**Kick-off: air-driven undergravel filter for small aquariums**

Owners of tanks of about 40 litres want clear, healthy water without buying a pump for the filter. Most already run an air pump. We will sell them a filter that lies under the gravel, draws tank water down through it and returns it near the surface through activated carbon. Plan for 60,000 kits a year.

**Tank and gravel**
- The inside floor measures 495 x 244 mm or more; water is 300 to 360 mm deep.
- The top of each return sits 5 to 20 mm under the surface.
- Gravel has grains of 2 mm and up, in a bed 60 mm deep. The floor under it sags less than 1 mm and is at least 15% open.
- Fresh water at 18 to 30 °C, day and night for five years, with nothing that harms fish.

**Air and water**
- The pump has two outlets, each giving 1 to 2 L/min at up to 10 kPa, through airline of 4 mm bore and 6 mm outside.
- At least 80 L/h passes through the gravel.
- The filter can also be run from a single air outlet.

**Use**
- Return height is set by hand with 5 to 20 N and stays put. Each return can be aimed across the tank without loosening anything.
- Carbon is changed every 2 to 4 weeks, without tools. The part that makes the bubbles comes out for cleaning with the gravel left alone.
- A 10 N sideways knock on a return, at its highest setting, breaks nothing.
- Once assembled, the filter can be picked up by one side.

**Trade**
- No side of the carton is longer than 270 mm. Parts may be packed loose if the buyer can fit them by hand.
- The dry kit weighs no more than 500 g.
- Ex-works cost is at most USD 5, and tooling has to pay back within the first year, so question every large tool.

Processes and suppliers are open.

---

## What the tank asks in numbers

- **Gravel:** 0.06 m x 1,650 kg/m³ x 9.81 = 0.97 kPa. I use 1 kPa.
- **Height:** water depth varies by 60 mm, so the returns must travel about that far.
- **Knock:** 10 N on a return some 350 mm above the glass puts over 3 N m into whatever holds it at the floor.
- **Air:** 360 mm of water is 3.5 kPa, so a 10 kPa pump can feed a stone near the floor.

## Splitting the floor and the riser

| Choice | Option | Outcome |
|---|---|---|
| Floor | One piece, about 470 mm long | Loses: the carton allows 270 mm |
| | Left and right plates, one port each | Loses: two large moulds |
| | **Two identical plates, a port in each rear corner** | One large mould; the two spare ports need caps |
| Riser | One fixed tube | Loses: for 360 mm of water it needs about 290 mm of tube, and it can't be lowered |
| | **Two telescoping tubes** | Longest piece 237 mm |
| Riser to plate | Push-fit taper | Loses: only friction resists a knock, and aiming twists it |
| | **Bayonet** | Ears carry the knock |

Each plate measures 235 x 228 mm, so the pair covers 470 x 228 mm. The risers stand in the outer rear corners.

## A deck that holds gravel and passes water

Slots are 1.5 mm wide on the gravel side, at 5.7 mm pitch. Most open downward to 1.9 mm, so that a grain which enters can fall through. They open about 10,600 of 53,600 mm², or 20%.

The deck is 2 mm thick. At 3 mm the two decks would gain about 75 g, which uses up all that the mass limit leaves. Stiffness comes from six cross ribs, each with three legs. A rib with its strip of deck (I = 38 mm⁴) spans 60 mm at most: 5 x 0.0315 x 60.5⁴ / (384 x 2,000 x 38) = 0.07 mm of sag. Without legs it would span 233 mm and sag about 16 mm.

The deck rises from 13 mm in front to 22 mm at the rear, where the water gathers. The passage under the last rib is 7 mm high and some 230 mm wide, five times the area of the riser's 20 mm inlet.

Three clips join the plates from below. They snap over hooks on ribs inside the skirts, and their backs lie in notches so that the plates stay flat on the glass. With one air outlet, an airline tee feeds both risers. One riser alone would lift an estimated 60 L/h, short of 80, and would need a third cap and openings through the skirts between the plates.

## Height that stays where it is put

The upper tube is 25.4 mm outside with a 24 mm bore. It slides in a lower tube of 25.9 mm bore. A threaded clamp needs a threaded body and a nut, one more moulding a riser. Instead, one soft collar is stretched over the lower tube, and its conical lip, 0.4 mm under the upper tube's diameter, grips all round.

The stroke is 76 mm, which puts the top of the return between 285 and 361 mm above the glass. At full height 24 mm of tube is still engaged.

## Aiming must not unlock the riser

Two ears pass through keyways and turn 90 degrees under ledges, with 0.4 mm of play. Two spring tongues click behind noses. I estimate a sliding force of 10 N at the collar, so aiming passes on 10 x 12.7 = 127 N mm. The noses are shaped to hold an estimated 170 N mm when wet. That is why the lip grips so lightly.

The caps use the same bayonet, so one port serves both.

## Air in, water out

The spout carries the airline nipple, 4.8 mm outside for the 4 mm airline. An air tube hangs under it, with a stem and a 14 mm airstone. The stone blocks (14/24)² = 34% of the bore. A stone fixed in the foot would be buried with it; this one lifts out with the head.

Upper tube, air tube and stem wedge in tapers. Each is drawn 3 to 10 mm short of its end, so a size error moves the seat and doesn't loosen it. This saves gaskets and glue.

The carbon cartridge has a 2 degree tapered plug that pushes into the spout. Its upper corners are rounder than its lower ones, so it won't enter upside down. Its slots are 2 mm wide at most, against 3 mm grains.

## Materials and processes

At 120,000 or more of each piece a year I plan on moulds; their payback is still to be costed.

| Piece | Material, process | What it asks of the shape |
|---|---|---|
| Filter plate | HIPS, moulded; it sinks, where PP would float | 1.2 mm ribs on a 2 mm wall; hooks under slots, so no slides |
| Plate clip | HIPS, moulded | One section, drafted from its middle |
| Port cap | HIPS, moulded | Windows over the ears, so no slides |
| Tube foot | Rigid PVC, moulded | Two short slides; rounded roots |
| Lower, upper and air tubes | Clear rigid PVC, extruded and cut | Parallel bores, square ends |
| Adjusting collar | LDPE, moulded | Thin walls, no undercut |
| Spout | Clear PS, moulded | Side core for the mouth; draft serves as taper |
| Airstone stem | HIPS, moulded | Bore from one stepped pin |
| Cartridge shell, grille | Clear PS, moulded and ultrasonically welded | Shell widens to its open end; weld ridge on the grille |
| Airstone; carbon, 7 g; plastic airline tee | Bought | Carbon grains of 3 to 5 mm; tee for 4 mm airline, packed loose and not in the model yet |

## From factory to tank

The factory fills and welds the cartridges, glues stems into stones, cements lower tubes into feet and pushes the collars on. Spouts and tubes travel apart, to suit the carton.

The buyer:
1. clips the plates together from below;
2. turns in the caps with a coin, then the risers by their lower tubes;
3. pushes spout, air tube, stone and upper tube together and slides this head through the collar;
4. adds the cartridges;
5. brings an airline to each spout, through the tee if only one air outlet is free.

## Check against the brief

| Target | Verdict |
|---|---|
| Floor 495 x 244 mm | Met: 470 x 228 mm |
| Return 5 to 20 mm under 300 to 360 mm of water | Met: top of the outlet adjusts from 285 to 361 mm; the airline nipple ends 19 mm higher |
| Holds 2 mm grains; 15% open | Met: 1.5 mm slots, 20% |
| Sag under 1 mm | Met: 0.07 mm in the ribs between legs and under 0.1 mm more in the bars between slots; at about 1.5 MPa in the ribs, creep would have to multiply this almost six times to reach 1 mm |
| Air supply | Head met: at most 3.2 kPa at the stone's foot, in 360 mm of water with the return at its lowest; the stone's own resistance to be tested |
| 80 L/h | To be tested; estimate 60 L/h a riser through the carbon |
| One air outlet | To be tested: through the tee one outlet feeds both risers, and each must lift 40 L/h on half the air. If the flow goes with the square root of the air, each lifts 60 x √0.5 = 42 L/h, too near 40 to count on. The cartridge's resistance at that flow is to be worked out before release, and its slots and carbon bed opened up if it takes too much. Both returns must stand at one height, or the air favours the shallower stone |
| 5 to 20 N to set height | Missed at the extremes: estimate 10 N as drawn, under 5 N for the loosest fits and less after creep, about 25 N for the tightest. The collar must become silicone, which creeps less, and stretch further, so that tube sizes count for less; its lip, and a skirt that outgrips the lip, are to be worked out and both tested wet at both extremes |
| Aim without loosening | Missed at the extremes: estimate 127 N mm against 170 as drawn, but with the tightest collars aiming can unlock the riser unless the user holds the collar. The foot's spring tongues must be thickened to hold over 20 x 12.7 = 254 N mm when wet; their stress and the effort to unlock are to be worked out, and their hold tested. The model below still lacks the silicone collar and the thicker tongues, and both hold up its release |
| Carbon and stone serviced in place | Met: both pull out by hand, with the spout held while the cartridge is pulled |
| 10 N knock | To be tested; 3,350 N mm over 27 mm is about 125 N on an ear. Estimates are 33 MPa there and 42 MPa at the lower tube's mouth, against 50 |
| Lifted by one side | To be tested; estimate 9 MPa in the clips, against 25 |
| Five years, harmless to fish | To be tested; no metal and no gaskets |
| Carton 270 mm | Met: longest piece 237 mm |
| 500 g | Estimate 425 g with the tee, to be weighed |
| USD 5, tooling payback | Not costed: mould and piece costs must be worked out before any mould is ordered; served by the single plate mould, the shared bayonet, the extruded tubes and the tapers |

Weak spots I accept:
- The riser has no upper stop, so it can be pulled right out. That is also how it is cleaned.
- At full height it can lean about 2 degrees, and still about 1 degree once gravel holds the lower tube.
- The tapers grip on short rings, so spout and stem can rock slightly.
- The ports' stops are thicker than a rib should be and may sink.

design.py (build123d, millimetres) builds the pieces and their assembly, and ends with product, the parts list, where each made piece names the folder of its shop programs. Its other words: bodies: what moves as one, the first standing still; joins: how the copies of a body hold; joints: a tree, each at 0 in the pose drawn; flexible: thin and springy; stops: copies that meet at the end of a range; followers: pushed along until they touch; order: each copy with the way it comes from, and how far; show: about six seconds of the product at work; limbs: a latch, tab or flap that bends as part of its piece; carries: the load of its use; yearly: how many are made in a year; spec: the ratings, loads, sizes and flows of such a product.

FILE: design.py
"""Air-driven undergravel aquarium filter: two slotted plates and two telescopic airlift risers with carbon cartridges."""
from math import asin, cos, degrees, radians, sin, tan

from build123d import *


DRAFT, SEAT_DRAFT, CORE_DRAFT = 1, 0.6, 0.5  # degrees: walls; seats and ducts; ribs and pins
ROOT_R = 0.4  # inside corners
PLAY, GLUE_GAP = 0.2, 0.03  # a side: between mouldings that move, and in a cemented seat
WEDGE, TUBE_WEDGE = 0.03, 0.045  # the squeeze a side that a hand's push gives in a small taper, and in the lift tube's

# Filter plate
PLATE_W, PLATE_D, FRONT_H, REAR_H = 235, 228, 13, 22
CORNER_R, EDGE_R = 3, 1
WALL = 2
SLOT_W, SLOT_PITCH, SLOTS, REAR_SLOTS = 1.5, 5.7, 40, 25
SLOT_FLARE = 6  # the slots open downward, so that no grain wedges in them
STRIPS, FIRST_STRIP, STRIP_PITCH, STRIP_W, BORDER = 6, 21, 31.5, 4.5, 4
RIB_T, RIB_H = 1.2, 4  # cross ribs under the strips
BRACE_H = 11  # the last cross rib and those round the ports
LEGS, LEG_L, LEG_PITCH = 3, 14, 10 * SLOT_PITCH  # legs under each rib

# Ports and their bayonets
PORT_D = 30
PORT_DEPTH, PORT_INSET = 6, 24
LEDGE_T, CUP_WALL, SPIGOT_D, SPIGOT_WALL = 3, 1.6, 25, 2.5
EAR_T, EAR_GAP, EAR_R = 3, 2 * PLAY, 0.8  # the ears, their room under the ledge and the radius at their roots
EAR_ARC, KEYWAY_ARC, LOCK_TURN, EAR_AT = 70, 74, 90, -18  # degrees; the tongues lie on y, and the ears EAR_AT from x
LEAD, LEAD_ANGLE = 0.6, 12  # chamfers, and the ramp that leads an ear under the ledge
TONGUE_L, TONGUE_W, TONGUE_T, SLIT = 14, 8.5, 1.8, 1.2  # two spring tongues click past noses on the stops
TONGUE_SKEW = 2.5  # degrees: each leans in at its leading edge, and is bent furthest just before it clicks
NOSE_AT, NOSE_H, NOSE_DEPTH = 26, 3, 0.6  # the noses: degrees from x, height over the glass, reach into the tongues' path
NOSE_IN = 22  # the flank that locks, degrees from the tangent
NOSE_OUT = 50  # the one that unlocks, degrees from the tongue's face at the crest: it cams dry, and holds more than the collar

# Plate clips
CLIP_L, CLIP_T, CLIP_H, CLIP_LEAD, CLIP_PINCH = 26, 1.6, 11.5, 1.8, 0.2
HOOKS, HOOK_PITCH, HOOK_Z, HOOK_DEPTH = 3, 9, 9, 0.7  # square hooks on ribs inside the skirt
WINDOW_W = 1.3  # at the hooks, of the outermost slot above them

# Port cap
CAP_T, KNOB_D, KNOB_H, KNOB_WALL = 2, 16, 6.5, 1.5
COIN_W, COIN_DEPTH = 2.6, 4  # a coin turns the sunken knob

# Lift tubes
TUBE_D, TUBE_WALL, TUBE_L = 25.4, 0.7, 237  # 1 inch thin-wall lift tube
LOWER_D, LOWER_WALL, LOWER_L = 27.1, 0.6, 100  # its parallel bore guides the lift tube, with room for the collar's squeeze at its mouth
STROKE = 76  # upward from the shortest setting
FLOOR_T, LAP = 2, 7  # the foot's floor and its cemented lap on the lower tube, whose rim stands just above the deck
SKIRT_L, SKIRT_WALL = 18, 1.3  # the collar
SKIRT_GRIP, LIP_GRIP = 0.6, 0.4  # on the diameter: its skirt on the lower tube, its lip on the upper one
LIP_L, LIP_T = 6, 0.85

# Spout
SOCKET_D, SOCKET_L = 29, 30
SPOUT_WALL = 1.5
TUBE_SPARE = 10  # the lift tube wedges in the socket's taper short of the shoulder, however its size falls
MOUTH_W, MOUTH_H, MOUTH_REACH, MOUTH_R = 27, 21, 32, 2.5
BACK_H, ROOF_ANGLE, SLANT = 11, 27, 14
THROAT_X = 4.5  # where the mouth opens from the head room
DOME_D, BOSS_D, BOSS_H = 14, 8, 5
NIPPLE_L, NIPPLE_LEAD, NIPPLE_BORE = 14, 2.5, 2.4  # the nipple has the air tube's diameter, for standard 4/6 mm airline
AIR_SEAT_L, AIR_GUIDE_L = 16, 10  # the air tube's socket under the nipple: a close guide, then a taper
LEFT_AIM, RIGHT_AIM = -21, -131

# Air line
AIR_D, AIR_WALL, AIR_L = 4.8, 0.6, 214  # 3/16 inch rigid tube
STONE_D, STONE_L, STONE_R = 14, 23, 2
STEM_TIP_L, STEM_NECK_D, STEM_ROOT_D, STEM_NECK_L, STEM_FLANGE_T = 9, 6, 8, 7, 1.5
AIR_TAPER, AIR_SPARE, STEM_SPARE = 1.5, 4, 3  # degrees of the tapers at the air tube's ends, and what is left of them above and below it
STEM_BORE, STEM_WALL, PEG_L = 1.6, 1.2, 8
STONE_BORE_D, STONE_BORE_L = 6, 20
PORE_D, PORE_PITCH, PORE_ROWS, PORES_ACROSS = 0.8, 4, 3, 3

# Cartridge
PLUG_L, NECK_L, BODY_L = 10, 18, 14
NECK_W, NECK_H, BODY_W, BODY_H = 26, 19.6, 33, 21.5
GRILLE_T, GAP_W, GAP_PITCH, OUTLET_GAPS = 3, 2, 3.3, 9  # the gaps hold 3 mm grains
SHELL_WALL, GRILLE_LIP, INLET_GAPS = 1.2, 1.5, 5
PLUG_TAPER, PLUG_R = 2, 1.8  # degrees, and the lower corners' radius
KEY_R = 4.5  # the upper corners' radius: upside down, the plug won't enter the mouth
STANDOFF = 3  # the plug wedges short of the neck's step, however its size falls
RIDGE_W, RIDGE_H, RIDGE_FLANK = 0.6, 0.3, 35  # energy director for the grille's weld
VOID_D, VOID_ROWS, VOID_PITCH = 2.4, 4, 3.5

SLOPE = (REAR_H - FRONT_H) / PLATE_D
DECK = Plane((0, 0, (FRONT_H + REAR_H) / 2), x_dir=(1, 0, 0), z_dir=(0, -SLOPE, 1))
STRIP_YS = [FIRST_STRIP - PLATE_D / 2 + i * STRIP_PITCH for i in range(STRIPS)]
BAND_YS = [y + STRIP_PITCH / 2 for y in STRIP_YS[:-1]]
CLIP_YS = BAND_YS[0::2]
WINDOW_X = (SLOTS - 1) / 2 * SLOT_PITCH
HOOK_ROOT = PLATE_W / 2 - WINDOW_X - WINDOW_W / 2  # from the seam
PORT_X, PORT_Y = PLATE_W / 2 - PORT_INSET, PLATE_D / 2 - PORT_INSET
LEDGE_Z = REAR_H - SLOPE * PORT_INSET - PORT_DEPTH
FOOT_D = PORT_D - 2 * PLAY
EAR_TOP = -LEDGE_T - EAR_GAP
FOOT_Z = EAR_TOP - EAR_T
HEEL_AT = degrees(asin(TONGUE_W / SPIGOT_D))  # a tongue bends along its middle, and meets the nose with its heel, so far round
TUBE_Z = LEDGE_Z + FLOOR_T
SPOUT_Z = TUBE_Z + TUBE_L + TUBE_SPARE
NIPPLE_Z = MOUTH_H + BOSS_H
AIR_SEAT_Z = NIPPLE_Z - SPOUT_WALL - AIR_SEAT_L
AIR_Z = SPOUT_Z + AIR_SEAT_Z + AIR_SEAT_L - AIR_SPARE - AIR_L
STONE_Z = AIR_Z - STEM_SPARE - STEM_NECK_L - STEM_FLANGE_T
TOP_Z = SPOUT_Z + NIPPLE_Z + NIPPLE_L
SHELL_END = NECK_L + BODY_L
ROOM_R = MOUTH_W / 2 - SPOUT_WALL
ROOF = Plane((-MOUTH_W / 2, 0, BACK_H), z_dir=(-sin(radians(ROOF_ANGLE)), 0, cos(radians(ROOF_ANGLE))))
MOUTH = Pos(MOUTH_REACH, 0, MOUTH_H / 2)


def lean(length, angle=SEAT_DRAFT):
    """What a drafted wall gains over a length."""
    return length * tan(radians(angle))


def deck_z(y):
    return DECK.origin.Z + SLOPE * y


def slanted(x):
    """The mouth's rim and the cartridge's steps all overhang alike."""
    return Plane((x, 0, 0), x_dir=(0, 1, 0), z_dir=(1, 0, -lean(1, SLANT)))


def sector(inner_d, outer_d, arc):
    """Part of a ring, centred on +x."""
    with BuildSketch() as sketch:
        Circle(outer_d / 2)
        Circle(inner_d / 2, mode=Mode.SUBTRACT)
        Polygon((0, 0), *[Vector(outer_d, 0).rotate(Axis.Z, angle) for angle in (-arc / 2, 0, arc / 2)], align=None, mode=Mode.INTERSECT)
    return sketch.sketch


def duct(width, height, radius, start, end, flare=SEAT_DRAFT, top_radius=None):
    """A flaring box along x between two slanted faces; width, height and radii hold at its start."""
    run = height / 2
    grow = -lean(run, flare)
    with BuildPart() as part:
        with BuildSketch(Plane.YZ.offset(start - run)) as section:
            Rectangle(width + 2 * grow, height + 2 * grow)
            fillet(section.vertices().group_by(Axis.Y)[0], radius + grow)
            fillet(section.vertices().group_by(Axis.Y)[-1], (top_radius or radius) + grow)
        extrude(amount=end - start + 2 * run, taper=-flare)
        split(bisect_by=slanted(start), keep=Keep.TOP)
        split(bisect_by=slanted(end), keep=Keep.BOTTOM)
    return part.part


def plate_body(inset=0):
    with BuildPart() as body:
        with BuildSketch():
            RectangleRounded(PLATE_W - 2 * inset, PLATE_D - 2 * inset, CORNER_R - inset)
        extrude(amount=REAR_H + 1, taper=DRAFT)
        split(bisect_by=DECK.offset(-inset), keep=Keep.BOTTOM)
        fillet(body.faces().sort_by(Axis.Z)[-1].edges(), ROOT_R if inset else EDGE_R)
    return body.part


def port_ledge():
    """Runs clockwise from a keyway's edge on +x, where a ramp leads the ear under it."""
    with BuildPart() as ledge:
        with BuildSketch(Plane.XZ) as section:
            with Locations((SPIGOT_D / 2 + PLAY, -LEDGE_T)):
                Rectangle((PORT_D + CUP_WALL - SPIGOT_D) / 2, LEDGE_T, align=Align.MIN)
            chamfer(section.vertices().group_by(Axis.X)[0].sort_by(Axis.Y)[0], LEAD)
        revolve(axis=-Axis.Z, revolution_arc=180 - KEYWAY_ARC)
        split(bisect_by=Plane.XY.offset(LEAD / 2 - LEDGE_T).rotated((LEAD_ANGLE, 0, 0)), keep=Keep.TOP)
    return ledge.part


def port_stop():
    """A post that stands on the glass, with a nose that ends flush with its sides."""
    arc, rise = 180 - LOCK_TURN - (EAR_ARC + KEYWAY_ARC) / 2, NOSE_DEPTH + 2 * PLAY
    with BuildPart() as stop:
        with BuildSketch(Plane.XY.offset(-LEDGE_Z)):
            with PolarLocations(SPIGOT_D / 2 - NOSE_DEPTH, 1, start_angle=NOSE_AT):
                Polygon((0, -PLAY), (rise, -PLAY - rise / tan(radians(NOSE_OUT - HEEL_AT))), (2 * rise, 0),
                        (rise, PLAY + rise / tan(radians(NOSE_IN))), (0, PLAY), align=None)
        extrude(amount=NOSE_H)
        for inner_d, mode in ((SPIGOT_D - 2 * rise, Mode.INTERSECT), (SPIGOT_D + 2 * PLAY, Mode.ADD)):
            with BuildSketch(Plane.XY.offset(-LEDGE_T / 2)):
                add(sector(inner_d, PORT_D + CUP_WALL, arc), rotation=EAR_AT + (KEYWAY_ARC + arc) / 2)
            extrude(amount=LEDGE_T / 2 - LEDGE_Z, taper=CORE_DRAFT, mode=mode)
    return stop.part


def port_seat():
    """The cup under a port: two ledges between keyways, and two stops that stand on the glass and carry the noses."""
    ledge, stop = port_ledge(), port_stop()
    with BuildPart() as seat:
        with BuildSketch(Plane.XY.offset(FOOT_Z)):
            Circle(PORT_D / 2 + CUP_WALL)
        extrude(amount=PORT_DEPTH - WALL / 2 - FOOT_Z, taper=-DRAFT)
        with BuildSketch():
            Circle(PORT_D / 2)
        extrude(amount=FOOT_Z, taper=-DRAFT, mode=Mode.SUBTRACT)
        with PolarLocations(0, 2, start_angle=EAR_AT - KEYWAY_ARC / 2):
            add(ledge)
        with PolarLocations(0, 2):
            add(stop)
    return seat.part


def port_wells():
    """Each with the chamfered hole through its ledges, down to the noses."""
    hole_r, bottom = SPIGOT_D / 2 + PLAY, NOSE_H - LEDGE_Z
    rim_r = hole_r + lean(-bottom, CORE_DRAFT)
    with BuildPart() as well:
        with BuildSketch(Plane.XZ):
            Polygon((0, bottom), (hole_r, bottom), (rim_r, -LEAD), (rim_r + LEAD, 0), (PORT_D / 2, 0),
                    (PORT_D / 2 + lean(2 * PORT_DEPTH, DRAFT), 2 * PORT_DEPTH), (0, 2 * PORT_DEPTH), align=None)
        revolve(axis=Axis.Z)
    return [Pos(side * PORT_X, PORT_Y, LEDGE_Z) * well.part for side in (-1, 1)]


def parallel_slots():
    """The slots that have ribs under them: the rear band, and the outermost ones over the clips, which leave a square hook on each rib."""
    start, end = STRIP_YS[-1] + STRIP_W / 2, PLATE_D / 2 - BORDER
    with BuildPart() as slots:
        with BuildSketch(Plane.XY.offset(REAR_H)):
            with Locations((0, (start + end) / 2)), GridLocations(SLOT_PITCH, 0, REAR_SLOTS, 1):
                Rectangle(SLOT_W, end - start)
        extrude(amount=deck_z(STRIP_YS[-1]) - WALL - REAR_H, taper=CORE_DRAFT)
        with BuildSketch(Plane.XY.offset(HOOK_Z)):
            with Locations([(0, y) for y in CLIP_YS]), GridLocations(2 * WINDOW_X, 0, 2, 1):
                Rectangle(WINDOW_W, STRIP_PITCH - STRIP_W)
        extrude(amount=REAR_H - HOOK_Z, taper=-CORE_DRAFT)
    return slots.part


def port_braces():
    top = deck_z(PLATE_D / 2)
    with BuildPart() as braces:
        with BuildSketch(Plane.XY.offset(top)):
            with Locations((0, PORT_Y)):
                Rectangle(PLATE_W - WALL, RIB_T)
            with Locations((-PORT_X, STRIP_YS[-1]), (PORT_X, STRIP_YS[-1])):
                Rectangle(RIB_T, (PLATE_D - WALL) / 2 - STRIP_YS[-1], align=(Align.CENTER, Align.MIN))
        extrude(amount=deck_z(PORT_Y) - WALL - BRACE_H - top, taper=CORE_DRAFT)
        split(bisect_by=DECK.offset(-WALL), keep=Keep.BOTTOM)
        with Locations((-PORT_X, PORT_Y), (PORT_X, PORT_Y)):
            Cylinder((PORT_D + CUP_WALL) / 2, 2 * top, mode=Mode.SUBTRACT)
    return braces.part


def make_filter_plate():
    seat = port_seat()
    with BuildPart() as plate:
        add(plate_body())
        add(plate_body(WALL), mode=Mode.SUBTRACT)

        # Hook ribs for the clips' jaws, and notches for their backs
        rib_l = HOOK_ROOT + HOOK_DEPTH - WALL / 2
        for y in CLIP_YS:
            root = Plane((0, y, deck_z(y) - WALL / 2))
            with BuildSketch(root):
                with GridLocations(PLATE_W - WALL - rib_l, HOOK_PITCH, 2, HOOKS):
                    Rectangle(rib_l, RIB_T)
            extrude(amount=-root.origin.Z, taper=CORE_DRAFT)
            with Locations((0, y)):
                Box(PLATE_W + WALL, CLIP_L + 2 * PLAY, 2 * (CLIP_T + PLAY), mode=Mode.SUBTRACT)

        # Cross ribs and legs carry the gravel and let the water pass under them
        for y in STRIP_YS:
            root = Plane((0, y, deck_z(y) - WALL / 2))
            with BuildSketch(root):
                Rectangle(PLATE_W - WALL, RIB_T)
            extrude(amount=-WALL / 2 - (BRACE_H if y == STRIP_YS[-1] else RIB_H), taper=CORE_DRAFT)
            with BuildSketch(root):
                with GridLocations(LEG_PITCH, 0, LEGS, 1):
                    Rectangle(RIB_T, LEG_L)
            extrude(amount=-root.origin.Z, taper=CORE_DRAFT)

        # Deep ribs brace the ports against a push on the riser, and carry the long rear bars
        add(port_braces())

        # A port in each rear corner
        with Locations((-PORT_X, PORT_Y, LEDGE_Z), (PORT_X, PORT_Y, LEDGE_Z)):
            add(seat)
        add(port_wells(), mode=Mode.SUBTRACT)

        # Seven bands of slots; the last lies between the ports
        starts = [BORDER - PLATE_D / 2] + [y + STRIP_W / 2 for y in STRIP_YS[:-1]]
        with BuildSketch(DECK):
            for start, strip_y in zip(starts, STRIP_YS):
                end = strip_y - STRIP_W / 2
                y = (start + end) / 2
                with Locations((0, y)), GridLocations(SLOT_PITCH, 0, SLOTS - 2 if y in CLIP_YS else SLOTS, 1):
                    Rectangle(SLOT_W, end - start)
        extrude(amount=-WALL, taper=-SLOT_FLARE, mode=Mode.SUBTRACT)
        add(parallel_slots(), mode=Mode.SUBTRACT)
    return plate.part


def make_plate_clip():
    """Its legs are drawn free: they spring open on the hook ribs of both plates."""
    inside, jaw = HOOK_ROOT + HOOK_DEPTH + PLAY / 2, HOOK_ROOT - CLIP_PINCH
    with BuildPart() as clip:
        with BuildSketch(Plane.XZ) as section:
            Polygon((0, 0), (inside + CLIP_T, 0), (inside + CLIP_T, HOOK_Z), (inside + CLIP_T - HOOK_DEPTH, CLIP_H), (inside, CLIP_H),
                    (jaw, CLIP_H - CLIP_LEAD), (jaw, HOOK_Z), (inside, HOOK_Z), (inside, CLIP_T), (0, CLIP_T), align=None)
            fillet(section.vertices().sort_by_distance((inside, CLIP_T))[0], ROOT_R)
            fillet(section.vertices().sort_by_distance((inside + CLIP_T, 0))[0], ROOT_R + CLIP_T)
            mirror(about=Plane.YZ)
        extrude(amount=CLIP_L / 2, both=True, taper=CORE_DRAFT)
    return clip.part


def bayonet():
    """Hangs under a cap or a foot: a spigot with two ears, and two spring tongues between slits."""
    r = SPIGOT_D / 2
    neck_r = r - lean(-FOOT_Z)
    with BuildPart() as ear:
        with BuildSketch(Plane.XZ.rotated((0, 0, -EAR_ARC / 2))) as section:
            Polygon((r - SPIGOT_WALL / 2, FOOT_Z), (FOOT_D / 2 - LEAD, FOOT_Z), (FOOT_D / 2, FOOT_Z + LEAD), (FOOT_D / 2, EAR_TOP),
                    (neck_r, EAR_TOP), (neck_r, 0), (r - SPIGOT_WALL / 2, 0), align=None)
            fillet(section.vertices().sort_by_distance((neck_r, EAR_TOP))[0], EAR_R)
        revolve(axis=Axis.Z, revolution_arc=EAR_ARC)
    with BuildSketch() as tongue:
        Circle(r)
        Circle(r - TONGUE_T, mode=Mode.SUBTRACT)
        Rectangle(TONGUE_W, PORT_D, align=(Align.CENTER, Align.MIN), mode=Mode.INTERSECT)
    heel = tongue.vertices().group_by(Axis.X)[0].sort_by(Axis.Y)[-1]
    with BuildPart() as spigot:
        with BuildSketch():
            Circle(r)
            Circle(r - SPIGOT_WALL, mode=Mode.SUBTRACT)
            Rectangle(TONGUE_W + 2 * SLIT, PORT_D, mode=Mode.SUBTRACT)
        extrude(amount=FOOT_Z, taper=CORE_DRAFT)
        with PolarLocations(0, 2, start_angle=EAR_AT):
            add(ear.part)
        with BuildSketch():
            with PolarLocations(0, 2):
                add(tongue.sketch.rotate(Axis(heel.center(), (0, 0, 1)), -TONGUE_SKEW))
        extrude(amount=-TONGUE_L, taper=CORE_DRAFT)
    return spigot.part


def cap_windows():
    # Over the cap's ears; the port's ledges close them when it is locked
    window = sector(SPIGOT_D, PORT_D, KEYWAY_ARC)
    with BuildSketch() as windows:
        with PolarLocations(0, 2, start_angle=EAR_AT):
            add(window)
    return windows.sketch


def make_port_cap():
    with BuildPart() as cap:
        with BuildSketch():
            Circle(FOOT_D / 2)
            add(cap_windows(), mode=Mode.SUBTRACT)
        extrude(amount=CAP_T)
        add(bayonet())

        # Ring knob with a bar, and a coin slot across both
        with BuildSketch(Plane.XY.offset(CAP_T)):
            Circle(KNOB_D / 2)
            Circle(KNOB_D / 2 - KNOB_WALL, mode=Mode.SUBTRACT)
            Rectangle(KNOB_D - KNOB_WALL, RIB_T)
        extrude(amount=KNOB_H - CAP_T, taper=DRAFT)
        disc_top = cap.faces().filter_by(Plane.XY).group_by(Axis.Z)[-2].sort_by(SortBy.AREA)[-1]
        fillet(disc_top.inner_wires().edges(), ROOT_R)
        with BuildSketch(Plane.XY.offset(KNOB_H)):
            Rectangle(COIN_W, PORT_D)
        extrude(amount=-COIN_DEPTH, taper=DRAFT, mode=Mode.SUBTRACT)
    return cap.part


def make_tube_foot():
    """The lower tube is cemented into its socket; the upper tube stops on its floor."""
    bore_r, seat_r, top = SPIGOT_D / 2 - SPIGOT_WALL, LOWER_D / 2 + GLUE_GAP, FLOOR_T + LAP
    with BuildPart() as foot:
        with BuildSketch(Plane.XZ):
            Polygon((bore_r, 0), (FOOT_D / 2, 0), (FOOT_D / 2 - lean(top), top), (seat_r + lean(LAP), top),
                    (seat_r, FLOOR_T), (bore_r + LEAD, FLOOR_T), align=None)
        revolve(axis=Axis.Z)
        add(bayonet())

        # Round the roots of spigot and tongues
        roots = foot.edges().filter_by(GeomType.CIRCLE).filter_by_position(Axis.Z, 0, 0)
        fillet([edge for edge in roots if abs(edge.radius - SPIGOT_D / 2) < PLAY], EAR_R)
    return foot.part


def make_adjusting_collar():
    """Drawn free: the lower tube stretches its skirt, and the upper tube the tip of its conical lip."""
    skirt_r, throat_r, lip_r = (LOWER_D - SKIRT_GRIP) / 2, TUBE_D / 2 + PLAY, (TUBE_D - LIP_GRIP) / 2
    hem_r = skirt_r + lean(SKIRT_L)
    with BuildPart() as collar:
        with BuildSketch(Plane.XZ) as section:
            Polygon((hem_r + LEAD / 2, -SKIRT_L), (hem_r + SKIRT_WALL, -SKIRT_L), (skirt_r + SKIRT_WALL - lean(SKIRT_WALL), SKIRT_WALL),
                    (throat_r + LIP_T, SKIRT_WALL), (lip_r + LIP_T, LIP_L + LEAD), (TUBE_D / 2, LIP_L + LEAD), (lip_r, LIP_L),
                    (throat_r, SKIRT_WALL), (throat_r + lean(SKIRT_WALL, DRAFT), 0), (skirt_r, 0), (hem_r, 2 * LEAD - SKIRT_L), align=None)
            fillet(section.vertices().sort_by_distance((skirt_r + SKIRT_WALL, SKIRT_WALL))[0], LEAD)
        revolve(axis=Axis.Z)
    return collar.part


def plain_tube(diameter, wall, length):
    with BuildPart() as tube:
        with BuildSketch():
            Circle(diameter / 2)
            Circle(diameter / 2 - wall, mode=Mode.SUBTRACT)
        extrude(amount=length)
    return tube.part

def make_lower_tube():
    return plain_tube(LOWER_D, LOWER_WALL, LOWER_L)


def make_upper_tube():
    return plain_tube(TUBE_D, TUBE_WALL, TUBE_L)

def make_air_tube():
    return plain_tube(AIR_D, AIR_WALL, AIR_L)


def spout_bore():
    """The lift tube's taper socket, head room and dome, and the air tube's socket in a boss under the nipple."""
    socket_r, ceiling = TUBE_D / 2 - TUBE_WEDGE - lean(TUBE_SPARE), MOUTH_H - SPOUT_WALL
    seat_r, seat_top, top = AIR_D / 2 - WEDGE - lean(AIR_SPARE, AIR_TAPER), AIR_SEAT_Z + AIR_SEAT_L, NIPPLE_Z + NIPPLE_L
    guide_r = seat_r + lean(AIR_SEAT_L - AIR_GUIDE_L, AIR_TAPER)
    mouth_r = guide_r + lean(AIR_GUIDE_L - LEAD, CORE_DRAFT)
    with BuildPart() as bore:
        with BuildSketch(Plane.XZ):
            Polygon((0, -SOCKET_L), (socket_r + lean(SOCKET_L), -SOCKET_L), (socket_r, 0),
                    (ROOM_R, 0), (ROOM_R - lean(ceiling, DRAFT), ceiling), (0, ceiling), align=None)
        revolve(axis=Axis.Z)
        split(bisect_by=ROOF.offset(-SPOUT_WALL), keep=Keep.BOTTOM)
        with BuildSketch(Plane.XY.offset(ceiling)):
            Circle(DOME_D / 2 - SPOUT_WALL)
        extrude(amount=-ceiling, taper=-DRAFT)
        with BuildSketch(Plane.XY.offset(ceiling)):
            Circle(BOSS_D / 2)
        extrude(amount=AIR_SEAT_Z - ceiling, taper=DRAFT, mode=Mode.SUBTRACT)
        with BuildSketch(Plane.XZ):
            Polygon((0, AIR_SEAT_Z), (mouth_r + LEAD / 2, AIR_SEAT_Z), (mouth_r, AIR_SEAT_Z + LEAD), (guide_r, AIR_SEAT_Z + AIR_GUIDE_L),
                    (seat_r, seat_top), (NIPPLE_BORE / 2 + lean(top - seat_top), seat_top), (NIPPLE_BORE / 2, top), (0, top), align=None)
        revolve(axis=Axis.Z)
    return bore.part


def plug_form(inset, start, end):
    """The self-holding, keyed taper that the spout's mouth and the cartridge's plug share."""
    grow = lean(start, PLUG_TAPER)
    return duct(MOUTH_W + 2 * (grow - inset), MOUTH_H + 2 * (grow - inset), PLUG_R + grow, start, end, PLUG_TAPER, KEY_R + grow)


def spout_mouth():
    with BuildPart() as mouth:
        add(MOUTH * plug_form(SPOUT_WALL, -MOUTH_REACH, 1))
        split(bisect_by=Plane.YZ.offset(THROAT_X), keep=Keep.TOP)
        split(bisect_by=ROOF.offset(-SPOUT_WALL), keep=Keep.BOTTOM)
    return mouth.part


def make_spout():
    with BuildPart() as spout:
        with BuildSketch():
            Rectangle(2 * MOUTH_REACH, MOUTH_W, align=(Align.MIN, Align.CENTER))
        extrude(amount=MOUTH_H, taper=CORE_DRAFT)
        fillet(spout.edges().filter_by(Axis.X).group_by(Axis.Z)[-1], KEY_R)
        split(bisect_by=slanted(MOUTH_REACH - lean(MOUTH_H / 2, SLANT)), keep=Keep.BOTTOM)
        with BuildSketch(Plane.XZ):
            Polygon((0, -SOCKET_L), (SOCKET_D / 2 - lean(SOCKET_L), -SOCKET_L), (SOCKET_D / 2, 0),
                    (SOCKET_D / 2 - lean(MOUTH_H, DRAFT), MOUTH_H), (0, MOUTH_H), align=None)
        revolve(axis=Axis.Z)
        split(bisect_by=ROOF, keep=Keep.BOTTOM)

        # Dome, boss and airline nipple
        slope, top = lean(NIPPLE_L - NIPPLE_LEAD, CORE_DRAFT) / 2, NIPPLE_Z + NIPPLE_L
        with BuildSketch(Plane.XZ) as section:
            Polygon((0, BACK_H), (DOME_D / 2 + lean(MOUTH_H - BACK_H, DRAFT), BACK_H), (DOME_D / 2, MOUTH_H),
                    (BOSS_D / 2 + lean(BOSS_H, 2 * DRAFT), MOUTH_H), (BOSS_D / 2, NIPPLE_Z), (AIR_D / 2 + slope, NIPPLE_Z),
                    (AIR_D / 2 - slope, top - NIPPLE_LEAD), (AIR_D / 2 - 2 * PLAY, top), (0, top), align=None)
            for corner, radius in (((DOME_D / 2, MOUTH_H), SPOUT_WALL), ((BOSS_D / 2, MOUTH_H), EDGE_R),
                                   ((BOSS_D / 2, NIPPLE_Z), ROOT_R), ((AIR_D / 2, NIPPLE_Z), EDGE_R)):
                fillet(section.vertices().sort_by_distance(corner)[0], radius)
        revolve(axis=Axis.Z)
        add([spout_bore(), spout_mouth()], mode=Mode.SUBTRACT)
    return spout.part


def make_airstone_stem():
    """Its peg is glued into the stone, and its tapered tip wedges in the air tube."""
    bore_r, peg_r, shoulder = STEM_BORE / 2, STONE_BORE_D / 2 - GLUE_GAP, STEM_FLANGE_T + STEM_NECK_L
    room_r, root_r = peg_r - STEM_WALL, AIR_D / 2 - AIR_WALL + WEDGE + lean(STEM_SPARE, AIR_TAPER)
    with BuildPart() as stem:
        with BuildSketch(Plane.XZ) as section:
            Polygon((room_r + lean(PEG_L + shoulder), -PEG_L), (peg_r - lean(PEG_L), -PEG_L), (peg_r, 0), (STONE_D / 2, 0),
                    (STONE_D / 2 - lean(STEM_FLANGE_T, DRAFT), STEM_FLANGE_T), (STEM_ROOT_D / 2, STEM_FLANGE_T), (STEM_NECK_D / 2, shoulder),
                    (root_r, shoulder), (root_r - lean(STEM_TIP_L, AIR_TAPER), shoulder + STEM_TIP_L), (bore_r, shoulder + STEM_TIP_L),
                    (bore_r + lean(STEM_TIP_L + STEM_WALL), shoulder - STEM_WALL), (room_r, shoulder - 2 * STEM_WALL), align=None)
            fillet(section.vertices().sort_by_distance((STEM_ROOT_D / 2, STEM_FLANGE_T))[0], EDGE_R)
            fillet(section.vertices().sort_by_distance((root_r, shoulder))[0], ROOT_R)
        revolve(axis=Axis.Z)
    return stem.part


def make_airstone():
    with BuildPart() as stone:
        Cylinder(STONE_D / 2, STONE_L, align=(Align.CENTER, Align.CENTER, Align.MAX))
        fillet(stone.edges().sort_by(Axis.Z)[0], STONE_R)
        Hole(STONE_BORE_D / 2, STONE_BORE_L)
        for row in range(PORE_ROWS):
            with Locations((0, 0, PORE_PITCH * (row + 0.5) - STONE_BORE_L)), PolarLocations(0, PORES_ACROSS, 90 * row):
                Cylinder(PORE_D / 2, STONE_D + 1, rotation=(0, 90, 0), mode=Mode.SUBTRACT)
    return stone.part


def cartridge_body(inset=0, end=SHELL_END):
    """Plug, neck and body."""
    with BuildPart() as body:
        add(plug_form(SPOUT_WALL - WEDGE + inset, inset - PLUG_L, STANDOFF + inset))
        add(duct(NECK_W - 2 * inset, NECK_H - 2 * inset, MOUTH_R - inset, STANDOFF + inset, NECK_L + inset))
        add(duct(BODY_W - 2 * inset, BODY_H - 2 * inset, MOUTH_R - inset, NECK_L + inset, end))
    return body.part


def make_cartridge_shell():
    with BuildPart() as shell:
        add(cartridge_body())
        add(cartridge_body(SHELL_WALL), mode=Mode.SUBTRACT)
        with BuildSketch(Plane.YZ):
            with GridLocations(GAP_PITCH, 0, INLET_GAPS, 1):
                Rectangle(GAP_W, VOID_ROWS * VOID_PITCH)
        extrude(amount=-2 * PLUG_L, mode=Mode.SUBTRACT)
    return shell.part


def make_cartridge_grille():
    rim, lip = 2 * lean(BODY_L), 2 * SHELL_WALL
    with BuildPart() as grille:
        add(duct(BODY_W + rim, BODY_H + rim, MOUTH_R, 0, GRILLE_T, -SEAT_DRAFT))
        add(duct(BODY_W - lip, BODY_H - lip, MOUTH_R - SHELL_WALL, -GRILLE_LIP, 0))

        # The ridge is drawn as moulded: it melts into the shell's rim
        with BuildSketch(slanted(0)):
            for grow, mode in ((RIDGE_W, Mode.ADD), (-RIDGE_W, Mode.SUBTRACT)):
                RectangleRounded(BODY_W + rim - SHELL_WALL + grow, (BODY_H + rim - SHELL_WALL) / cos(radians(SLANT)) + grow,
                                 MOUTH_R + (grow - SHELL_WALL) / 2, mode=mode)
        extrude(amount=-RIDGE_H, taper=RIDGE_FLANK)
        with BuildSketch(Plane.YZ.offset(-2 * GRILLE_T)):
            with GridLocations(GAP_PITCH, 0, OUTLET_GAPS, 1):
                Rectangle(GAP_W, BODY_H - 2 * lip)
        extrude(amount=4 * GRILLE_T, taper=CORE_DRAFT, mode=Mode.SUBTRACT)
    return grille.part


def make_carbon_charge():
    with BuildPart() as carbon:
        add(cartridge_body(SHELL_WALL + PLAY / 2, SHELL_END - GRILLE_LIP))
        with BuildSketch(Plane.YZ):
            with GridLocations(GAP_PITCH, VOID_PITCH, INLET_GAPS, VOID_ROWS):
                Circle(VOID_D / 2)
        extrude(amount=SHELL_END + PLUG_L, both=True, mode=Mode.SUBTRACT)
    return carbon.part


RISER_X, CAP_X = PLATE_W / 2 + PORT_X, PLATE_W / 2 - PORT_X
RISERS = [Pos(-RISER_X, PORT_Y) * Rot(0, 0, LEFT_AIM), Pos(RISER_X, PORT_Y) * Rot(0, 0, RIGHT_AIM)]
MOUTHS = [riser * Pos(0, 0, SPOUT_Z) * MOUTH for riser in RISERS]

if __name__ == "__main__":
    plate, clip, cap = make_filter_plate(), make_plate_clip(), make_port_cap()
    foot, lower, collar, upper = make_tube_foot(), make_lower_tube(), make_adjusting_collar(), make_upper_tube()
    spout, air_tube, stem, stone = make_spout(), make_air_tube(), make_airstone_stem(), make_airstone()
    shell, grille, carbon = make_cartridge_shell(), make_cartridge_grille(), make_carbon_charge()
    locked = Rot(0, 0, -LOCK_TURN)
    assembly = Compound(children=[
        *[Pos(side * PLATE_W / 2, 0) * plate for side in (-1, 1)],  # Filter plate
        *[Pos(0, y) * clip for y in CLIP_YS],  # Plate clip
        *[Pos(side * CAP_X, PORT_Y, LEDGE_Z) * locked * cap for side in (-1, 1)],  # Port cap
        *[Pos(side * RISER_X, PORT_Y, LEDGE_Z) * locked * foot for side in (-1, 1)],  # Tube foot
        *[riser * Pos(0, 0, TUBE_Z) * lower for riser in RISERS],  # Lower tube
        *[riser * Pos(0, 0, TUBE_Z + LOWER_L) * collar for riser in RISERS],  # Adjusting collar
        *[riser * Pos(0, 0, TUBE_Z) * upper for riser in RISERS],  # Upper tube
        *[riser * Pos(0, 0, SPOUT_Z) * spout for riser in RISERS],  # Spout
        *[riser * Pos(0, 0, AIR_Z) * air_tube for riser in RISERS],  # Air tube
        *[riser * Pos(0, 0, STONE_Z) * stem for riser in RISERS],  # Airstone stem
        *[riser * Pos(0, 0, STONE_Z) * stone for riser in RISERS],  # Airstone
        *[mouth * shell for mouth in MOUTHS],  # Cartridge shell
        *[mouth * Pos(SHELL_END, 0) * grille for mouth in MOUTHS],  # Cartridge grille
        *[mouth * carbon for mouth in MOUTHS],  # Carbon charge
    ])

UP, DOWN = [0, 0, 1], [0, 0, -1]
CLIP_NAMES = [f"Plate clip-{i + 1}" for i in range(len(CLIP_YS))]
bodies, joints, stops, limbs, followers, flows = {"base": []}, [], [], [], [], []
joins = [[name, f"Filter plate-{n}", "snap"] for name in CLIP_NAMES for n in (1, 2)]
order = [{"put": ["Filter plate-1"]}, {"put": ["Filter plate-2"], "from": [1, 0, 0], "travel": 20},
         {"put": CLIP_NAMES, "from": DOWN, "travel": 15}]  # with the pair upside down

for n, name, side, aim in ((1, "left", -1, LEFT_AIM), (2, "right", 1, RIGHT_AIM)):
    def of(*pieces):
        return [f"{piece}-{n}" for piece in pieces]

    port, spare_port = [side * RISER_X, PORT_Y, LEDGE_Z], [side * CAP_X, PORT_Y, LEDGE_Z]
    mouth, out = MOUTHS[n - 1], [cos(radians(aim)), sin(radians(aim)), 0]
    bodies |= {
        f"{name} cap": of("Port cap"),
        f"{name} foot": of("Tube foot", "Lower tube", "Adjusting collar"),
        f"{name} head": of("Upper tube", "Spout", "Air tube", "Airstone stem", "Airstone"),
        f"{name} cartridge": of("Cartridge shell", "Cartridge grille", "Carbon charge"),
    }
    joins += [
        [*of("Lower tube", "Tube foot"), "glue"],  # PVC solvent cement
        [*of("Adjusting collar", "Lower tube"), "press"],
        [*of("Upper tube", "Spout"), "press"],  # this and the next two are tapers, pushed home by hand
        [*of("Air tube", "Spout"), "press"],
        [*of("Airstone stem", "Air tube"), "press"],
        [*of("Airstone", "Airstone stem"), "glue"],  # epoxy
        [*of("Cartridge grille", "Cartridge shell"), "weld"],  # ultrasonic
    ]

    # Cap and riser go into their ports and turn clockwise until their tongues click past the noses and their ears meet the stops
    order.append({"group": f"{name} foot", "steps": [
        {"put": of("Tube foot")},
        {"put": of("Lower tube"), "from": UP, "travel": LAP + 5},
        {"put": of("Adjusting collar"), "from": UP, "travel": SKIRT_L + 5}]})
    for body, piece, at, put in (("cap", "Port cap", spare_port, of("Port cap")), ("foot", "Tube foot", port, [f"@{name} foot"])):
        lock, pair = f"{name} {body} lock", of(piece, "Filter plate")
        joints.append({"name": lock, "type": "hinge", "on": "base", "moves": f"{name} {body}", "at": at, "axis": UP,
                       "range": [0, LOCK_TURN], "holds_by": [f"{name} {body} tongue 1", pair[1]]})
        stops += [{"joint": lock, "at": end, "between": pair} for end in (0, LOCK_TURN)]
        order.append({"put": put, "turn": {"at": at, "axis": UP, "angle": LOCK_TURN}, "from": UP, "travel": TONGUE_L + PORT_DEPTH + 5})
        for k, way in enumerate((-1, 1), 1):
            tongue, half, root = f"{name} {body} tongue {k}", (TONGUE_W + SLIT) / 2, way * (SPIGOT_D - TONGUE_T) / 2
            limbs.append({"name": tongue, "of": pair[0], "box": [[-half, root - SPIGOT_WALL, -TONGUE_L - 1], [half, root + SPIGOT_WALL, -EAR_R]],
                          "at": [at[0] + root, at[1], at[2]], "axis": [0, way, 0], "range": [0, 3]})
            followers.append({"joint": tongue, "between": [tongue, pair[1]], "toward": -1})

    # The head swivels all round in the collar; it is set within STROKE, and further up it pulls out, as the cartridge does from the spout
    joints += [
        {"name": f"{name} riser", "type": "turn-slide", "on": f"{name} foot", "moves": f"{name} head", "at": port, "axis": UP,
         "range": {"slide": [0, LOWER_L + LIP_L + 1], "turn": [-180, 180]}, "comes_out": True, "holds_by": of("Adjusting collar", "Upper tube")},
        {"name": f"{name} plug", "type": "slide", "on": f"{name} head", "moves": f"{name} cartridge", "at": list(mouth.position),
         "axis": out, "range": [0, 2 * PLUG_L], "comes_out": True, "holds_by": of("Cartridge shell", "Spout")},
    ]
    stops += [{"joint": f"{name} riser.slide", "at": 0, "between": of("Upper tube", "Tube foot")},
              {"joint": f"{name} plug", "at": 0, "between": of("Cartridge shell", "Spout")}]
    order += [
        {"group": f"{name} stone", "steps": [
            {"put": of("Airstone")},
            {"put": of("Airstone stem"), "from": UP, "travel": 15}]},
        {"group": f"{name} head", "steps": [
            {"put": of("Spout")},
            {"put": of("Air tube"), "from": DOWN, "travel": 80},
            {"put": [f"@{name} stone"], "from": DOWN, "travel": 15},
            {"put": of("Upper tube"), "from": DOWN, "travel": TUBE_L}]},
        {"put": [f"@{name} head"], "from": UP, "travel": LOWER_L + LIP_L + 5},
        {"group": f"{name} cartridge", "steps": [
            {"put": of("Cartridge shell")},
            {"put": of("Carbon charge"), "from": out, "travel": SHELL_END + PLUG_L + 5},  # loose grains that are poured in
            {"put": of("Cartridge grille"), "from": out, "travel": 15}]},
        {"put": [f"@{name} cartridge"], "from": out, "travel": 2 * PLUG_L},
    ]

    # Water rises from the port to the grille; air goes from the nipple down the air tube and out through the stone into the riser
    outlet = list((mouth * Pos(SHELL_END + GRILLE_T / 2, 0)).position)
    air_in, under_stone = SPOUT_Z + NIPPLE_Z, (TUBE_Z + STONE_Z - STONE_L) / 2
    flows += [{"of": "water", "in": port, "out": outlet},
              {"of": "air", "bar": 0.1, "in": [*port[:2], air_in], "out": [*port[:2], under_stone]}]

product = {
    "name": "Undergravel aquarium filter",
    "yearly": 60000,
    "pieces": {
        "Filter plate": {"folder": "filter_plate", "material": "HIPS", "finish": "#3f6fb2 plastic"},
        "Plate clip": {"folder": "plate_clip", "material": "HIPS", "finish": "#3f6fb2 plastic", "flexible": True},
        "Port cap": {"folder": "port_cap", "material": "HIPS", "finish": "#2f4a78 plastic"},
        "Tube foot": {"folder": "tube_foot", "material": "PVC", "finish": "clear"},
        "Lower tube": {"folder": "lower_tube", "material": "PVC", "finish": "clear"},
        "Adjusting collar": {"folder": "adjusting_collar", "material": "LDPE", "finish": "clear", "flexible": True},
        "Upper tube": {"folder": "upper_tube", "material": "PVC", "finish": "clear"},
        "Spout": {"folder": "spout", "material": "PS", "finish": "clear"},
        "Air tube": {"folder": "air_tube", "material": "PVC", "finish": "clear"},
        "Airstone stem": {"folder": "airstone_stem", "material": "HIPS", "finish": "#14262e plastic"},
        "Airstone": {"bought": "porous bonded-sand airstone 14 x 23, 1 to 2 L/min", "material": "ceramic", "finish": "#17483f paint", "grams": 5},
        "Cartridge shell": {"folder": "cartridge_shell", "material": "PS", "finish": "clear"},
        "Cartridge grille": {"folder": "cartridge_grille", "material": "PS", "finish": "clear"},
        "Carbon charge": {"bought": "activated carbon granules 3 to 5 mm, 7 g", "material": "activated carbon", "finish": "black paint", "grams": 7},
    },
    "bodies": bodies,
    "joins": joins,
    "joints": joints,
    "stops": stops,
    "limbs": limbs,
    "followers": followers,
    "order": order,
    "show": [
        {"move": {"left foot lock": LOCK_TURN, "right foot lock": LOCK_TURN}, "seconds": 0.7},
        {"move": {"left foot lock": 0, "right foot lock": 0}, "seconds": 0.7},
        {"move": {"left riser.slide": STROKE, "right riser.slide": STROKE}, "seconds": 1.2},
        {"move": {"left riser.turn": -45, "right riser.turn": 45}, "seconds": 0.8},
        {"move": {"left plug": 2 * PLUG_L, "right plug": 2 * PLUG_L}, "seconds": 0.7},
        {"move": {"left plug": 0, "right plug": 0}, "seconds": 0.7},
        {"move": {"left riser.slide": 0, "right riser.slide": 0, "left riser.turn": 0, "right riser.turn": 0}, "seconds": 1.2},
    ],
    "carries": [{"on": [f"Filter plate-{n}"], "newtons": 55} for n in (1, 2)],  # 60 mm of dry gravel
    "spec": {"size": [2 * PLATE_W, PLATE_D, TOP_Z], "flows": flows,
             "loads": [{"on": "Spout-1", "newtons": 10, "way": [0, -1, 0]}]},  # a knock from a gravel cleaner
}
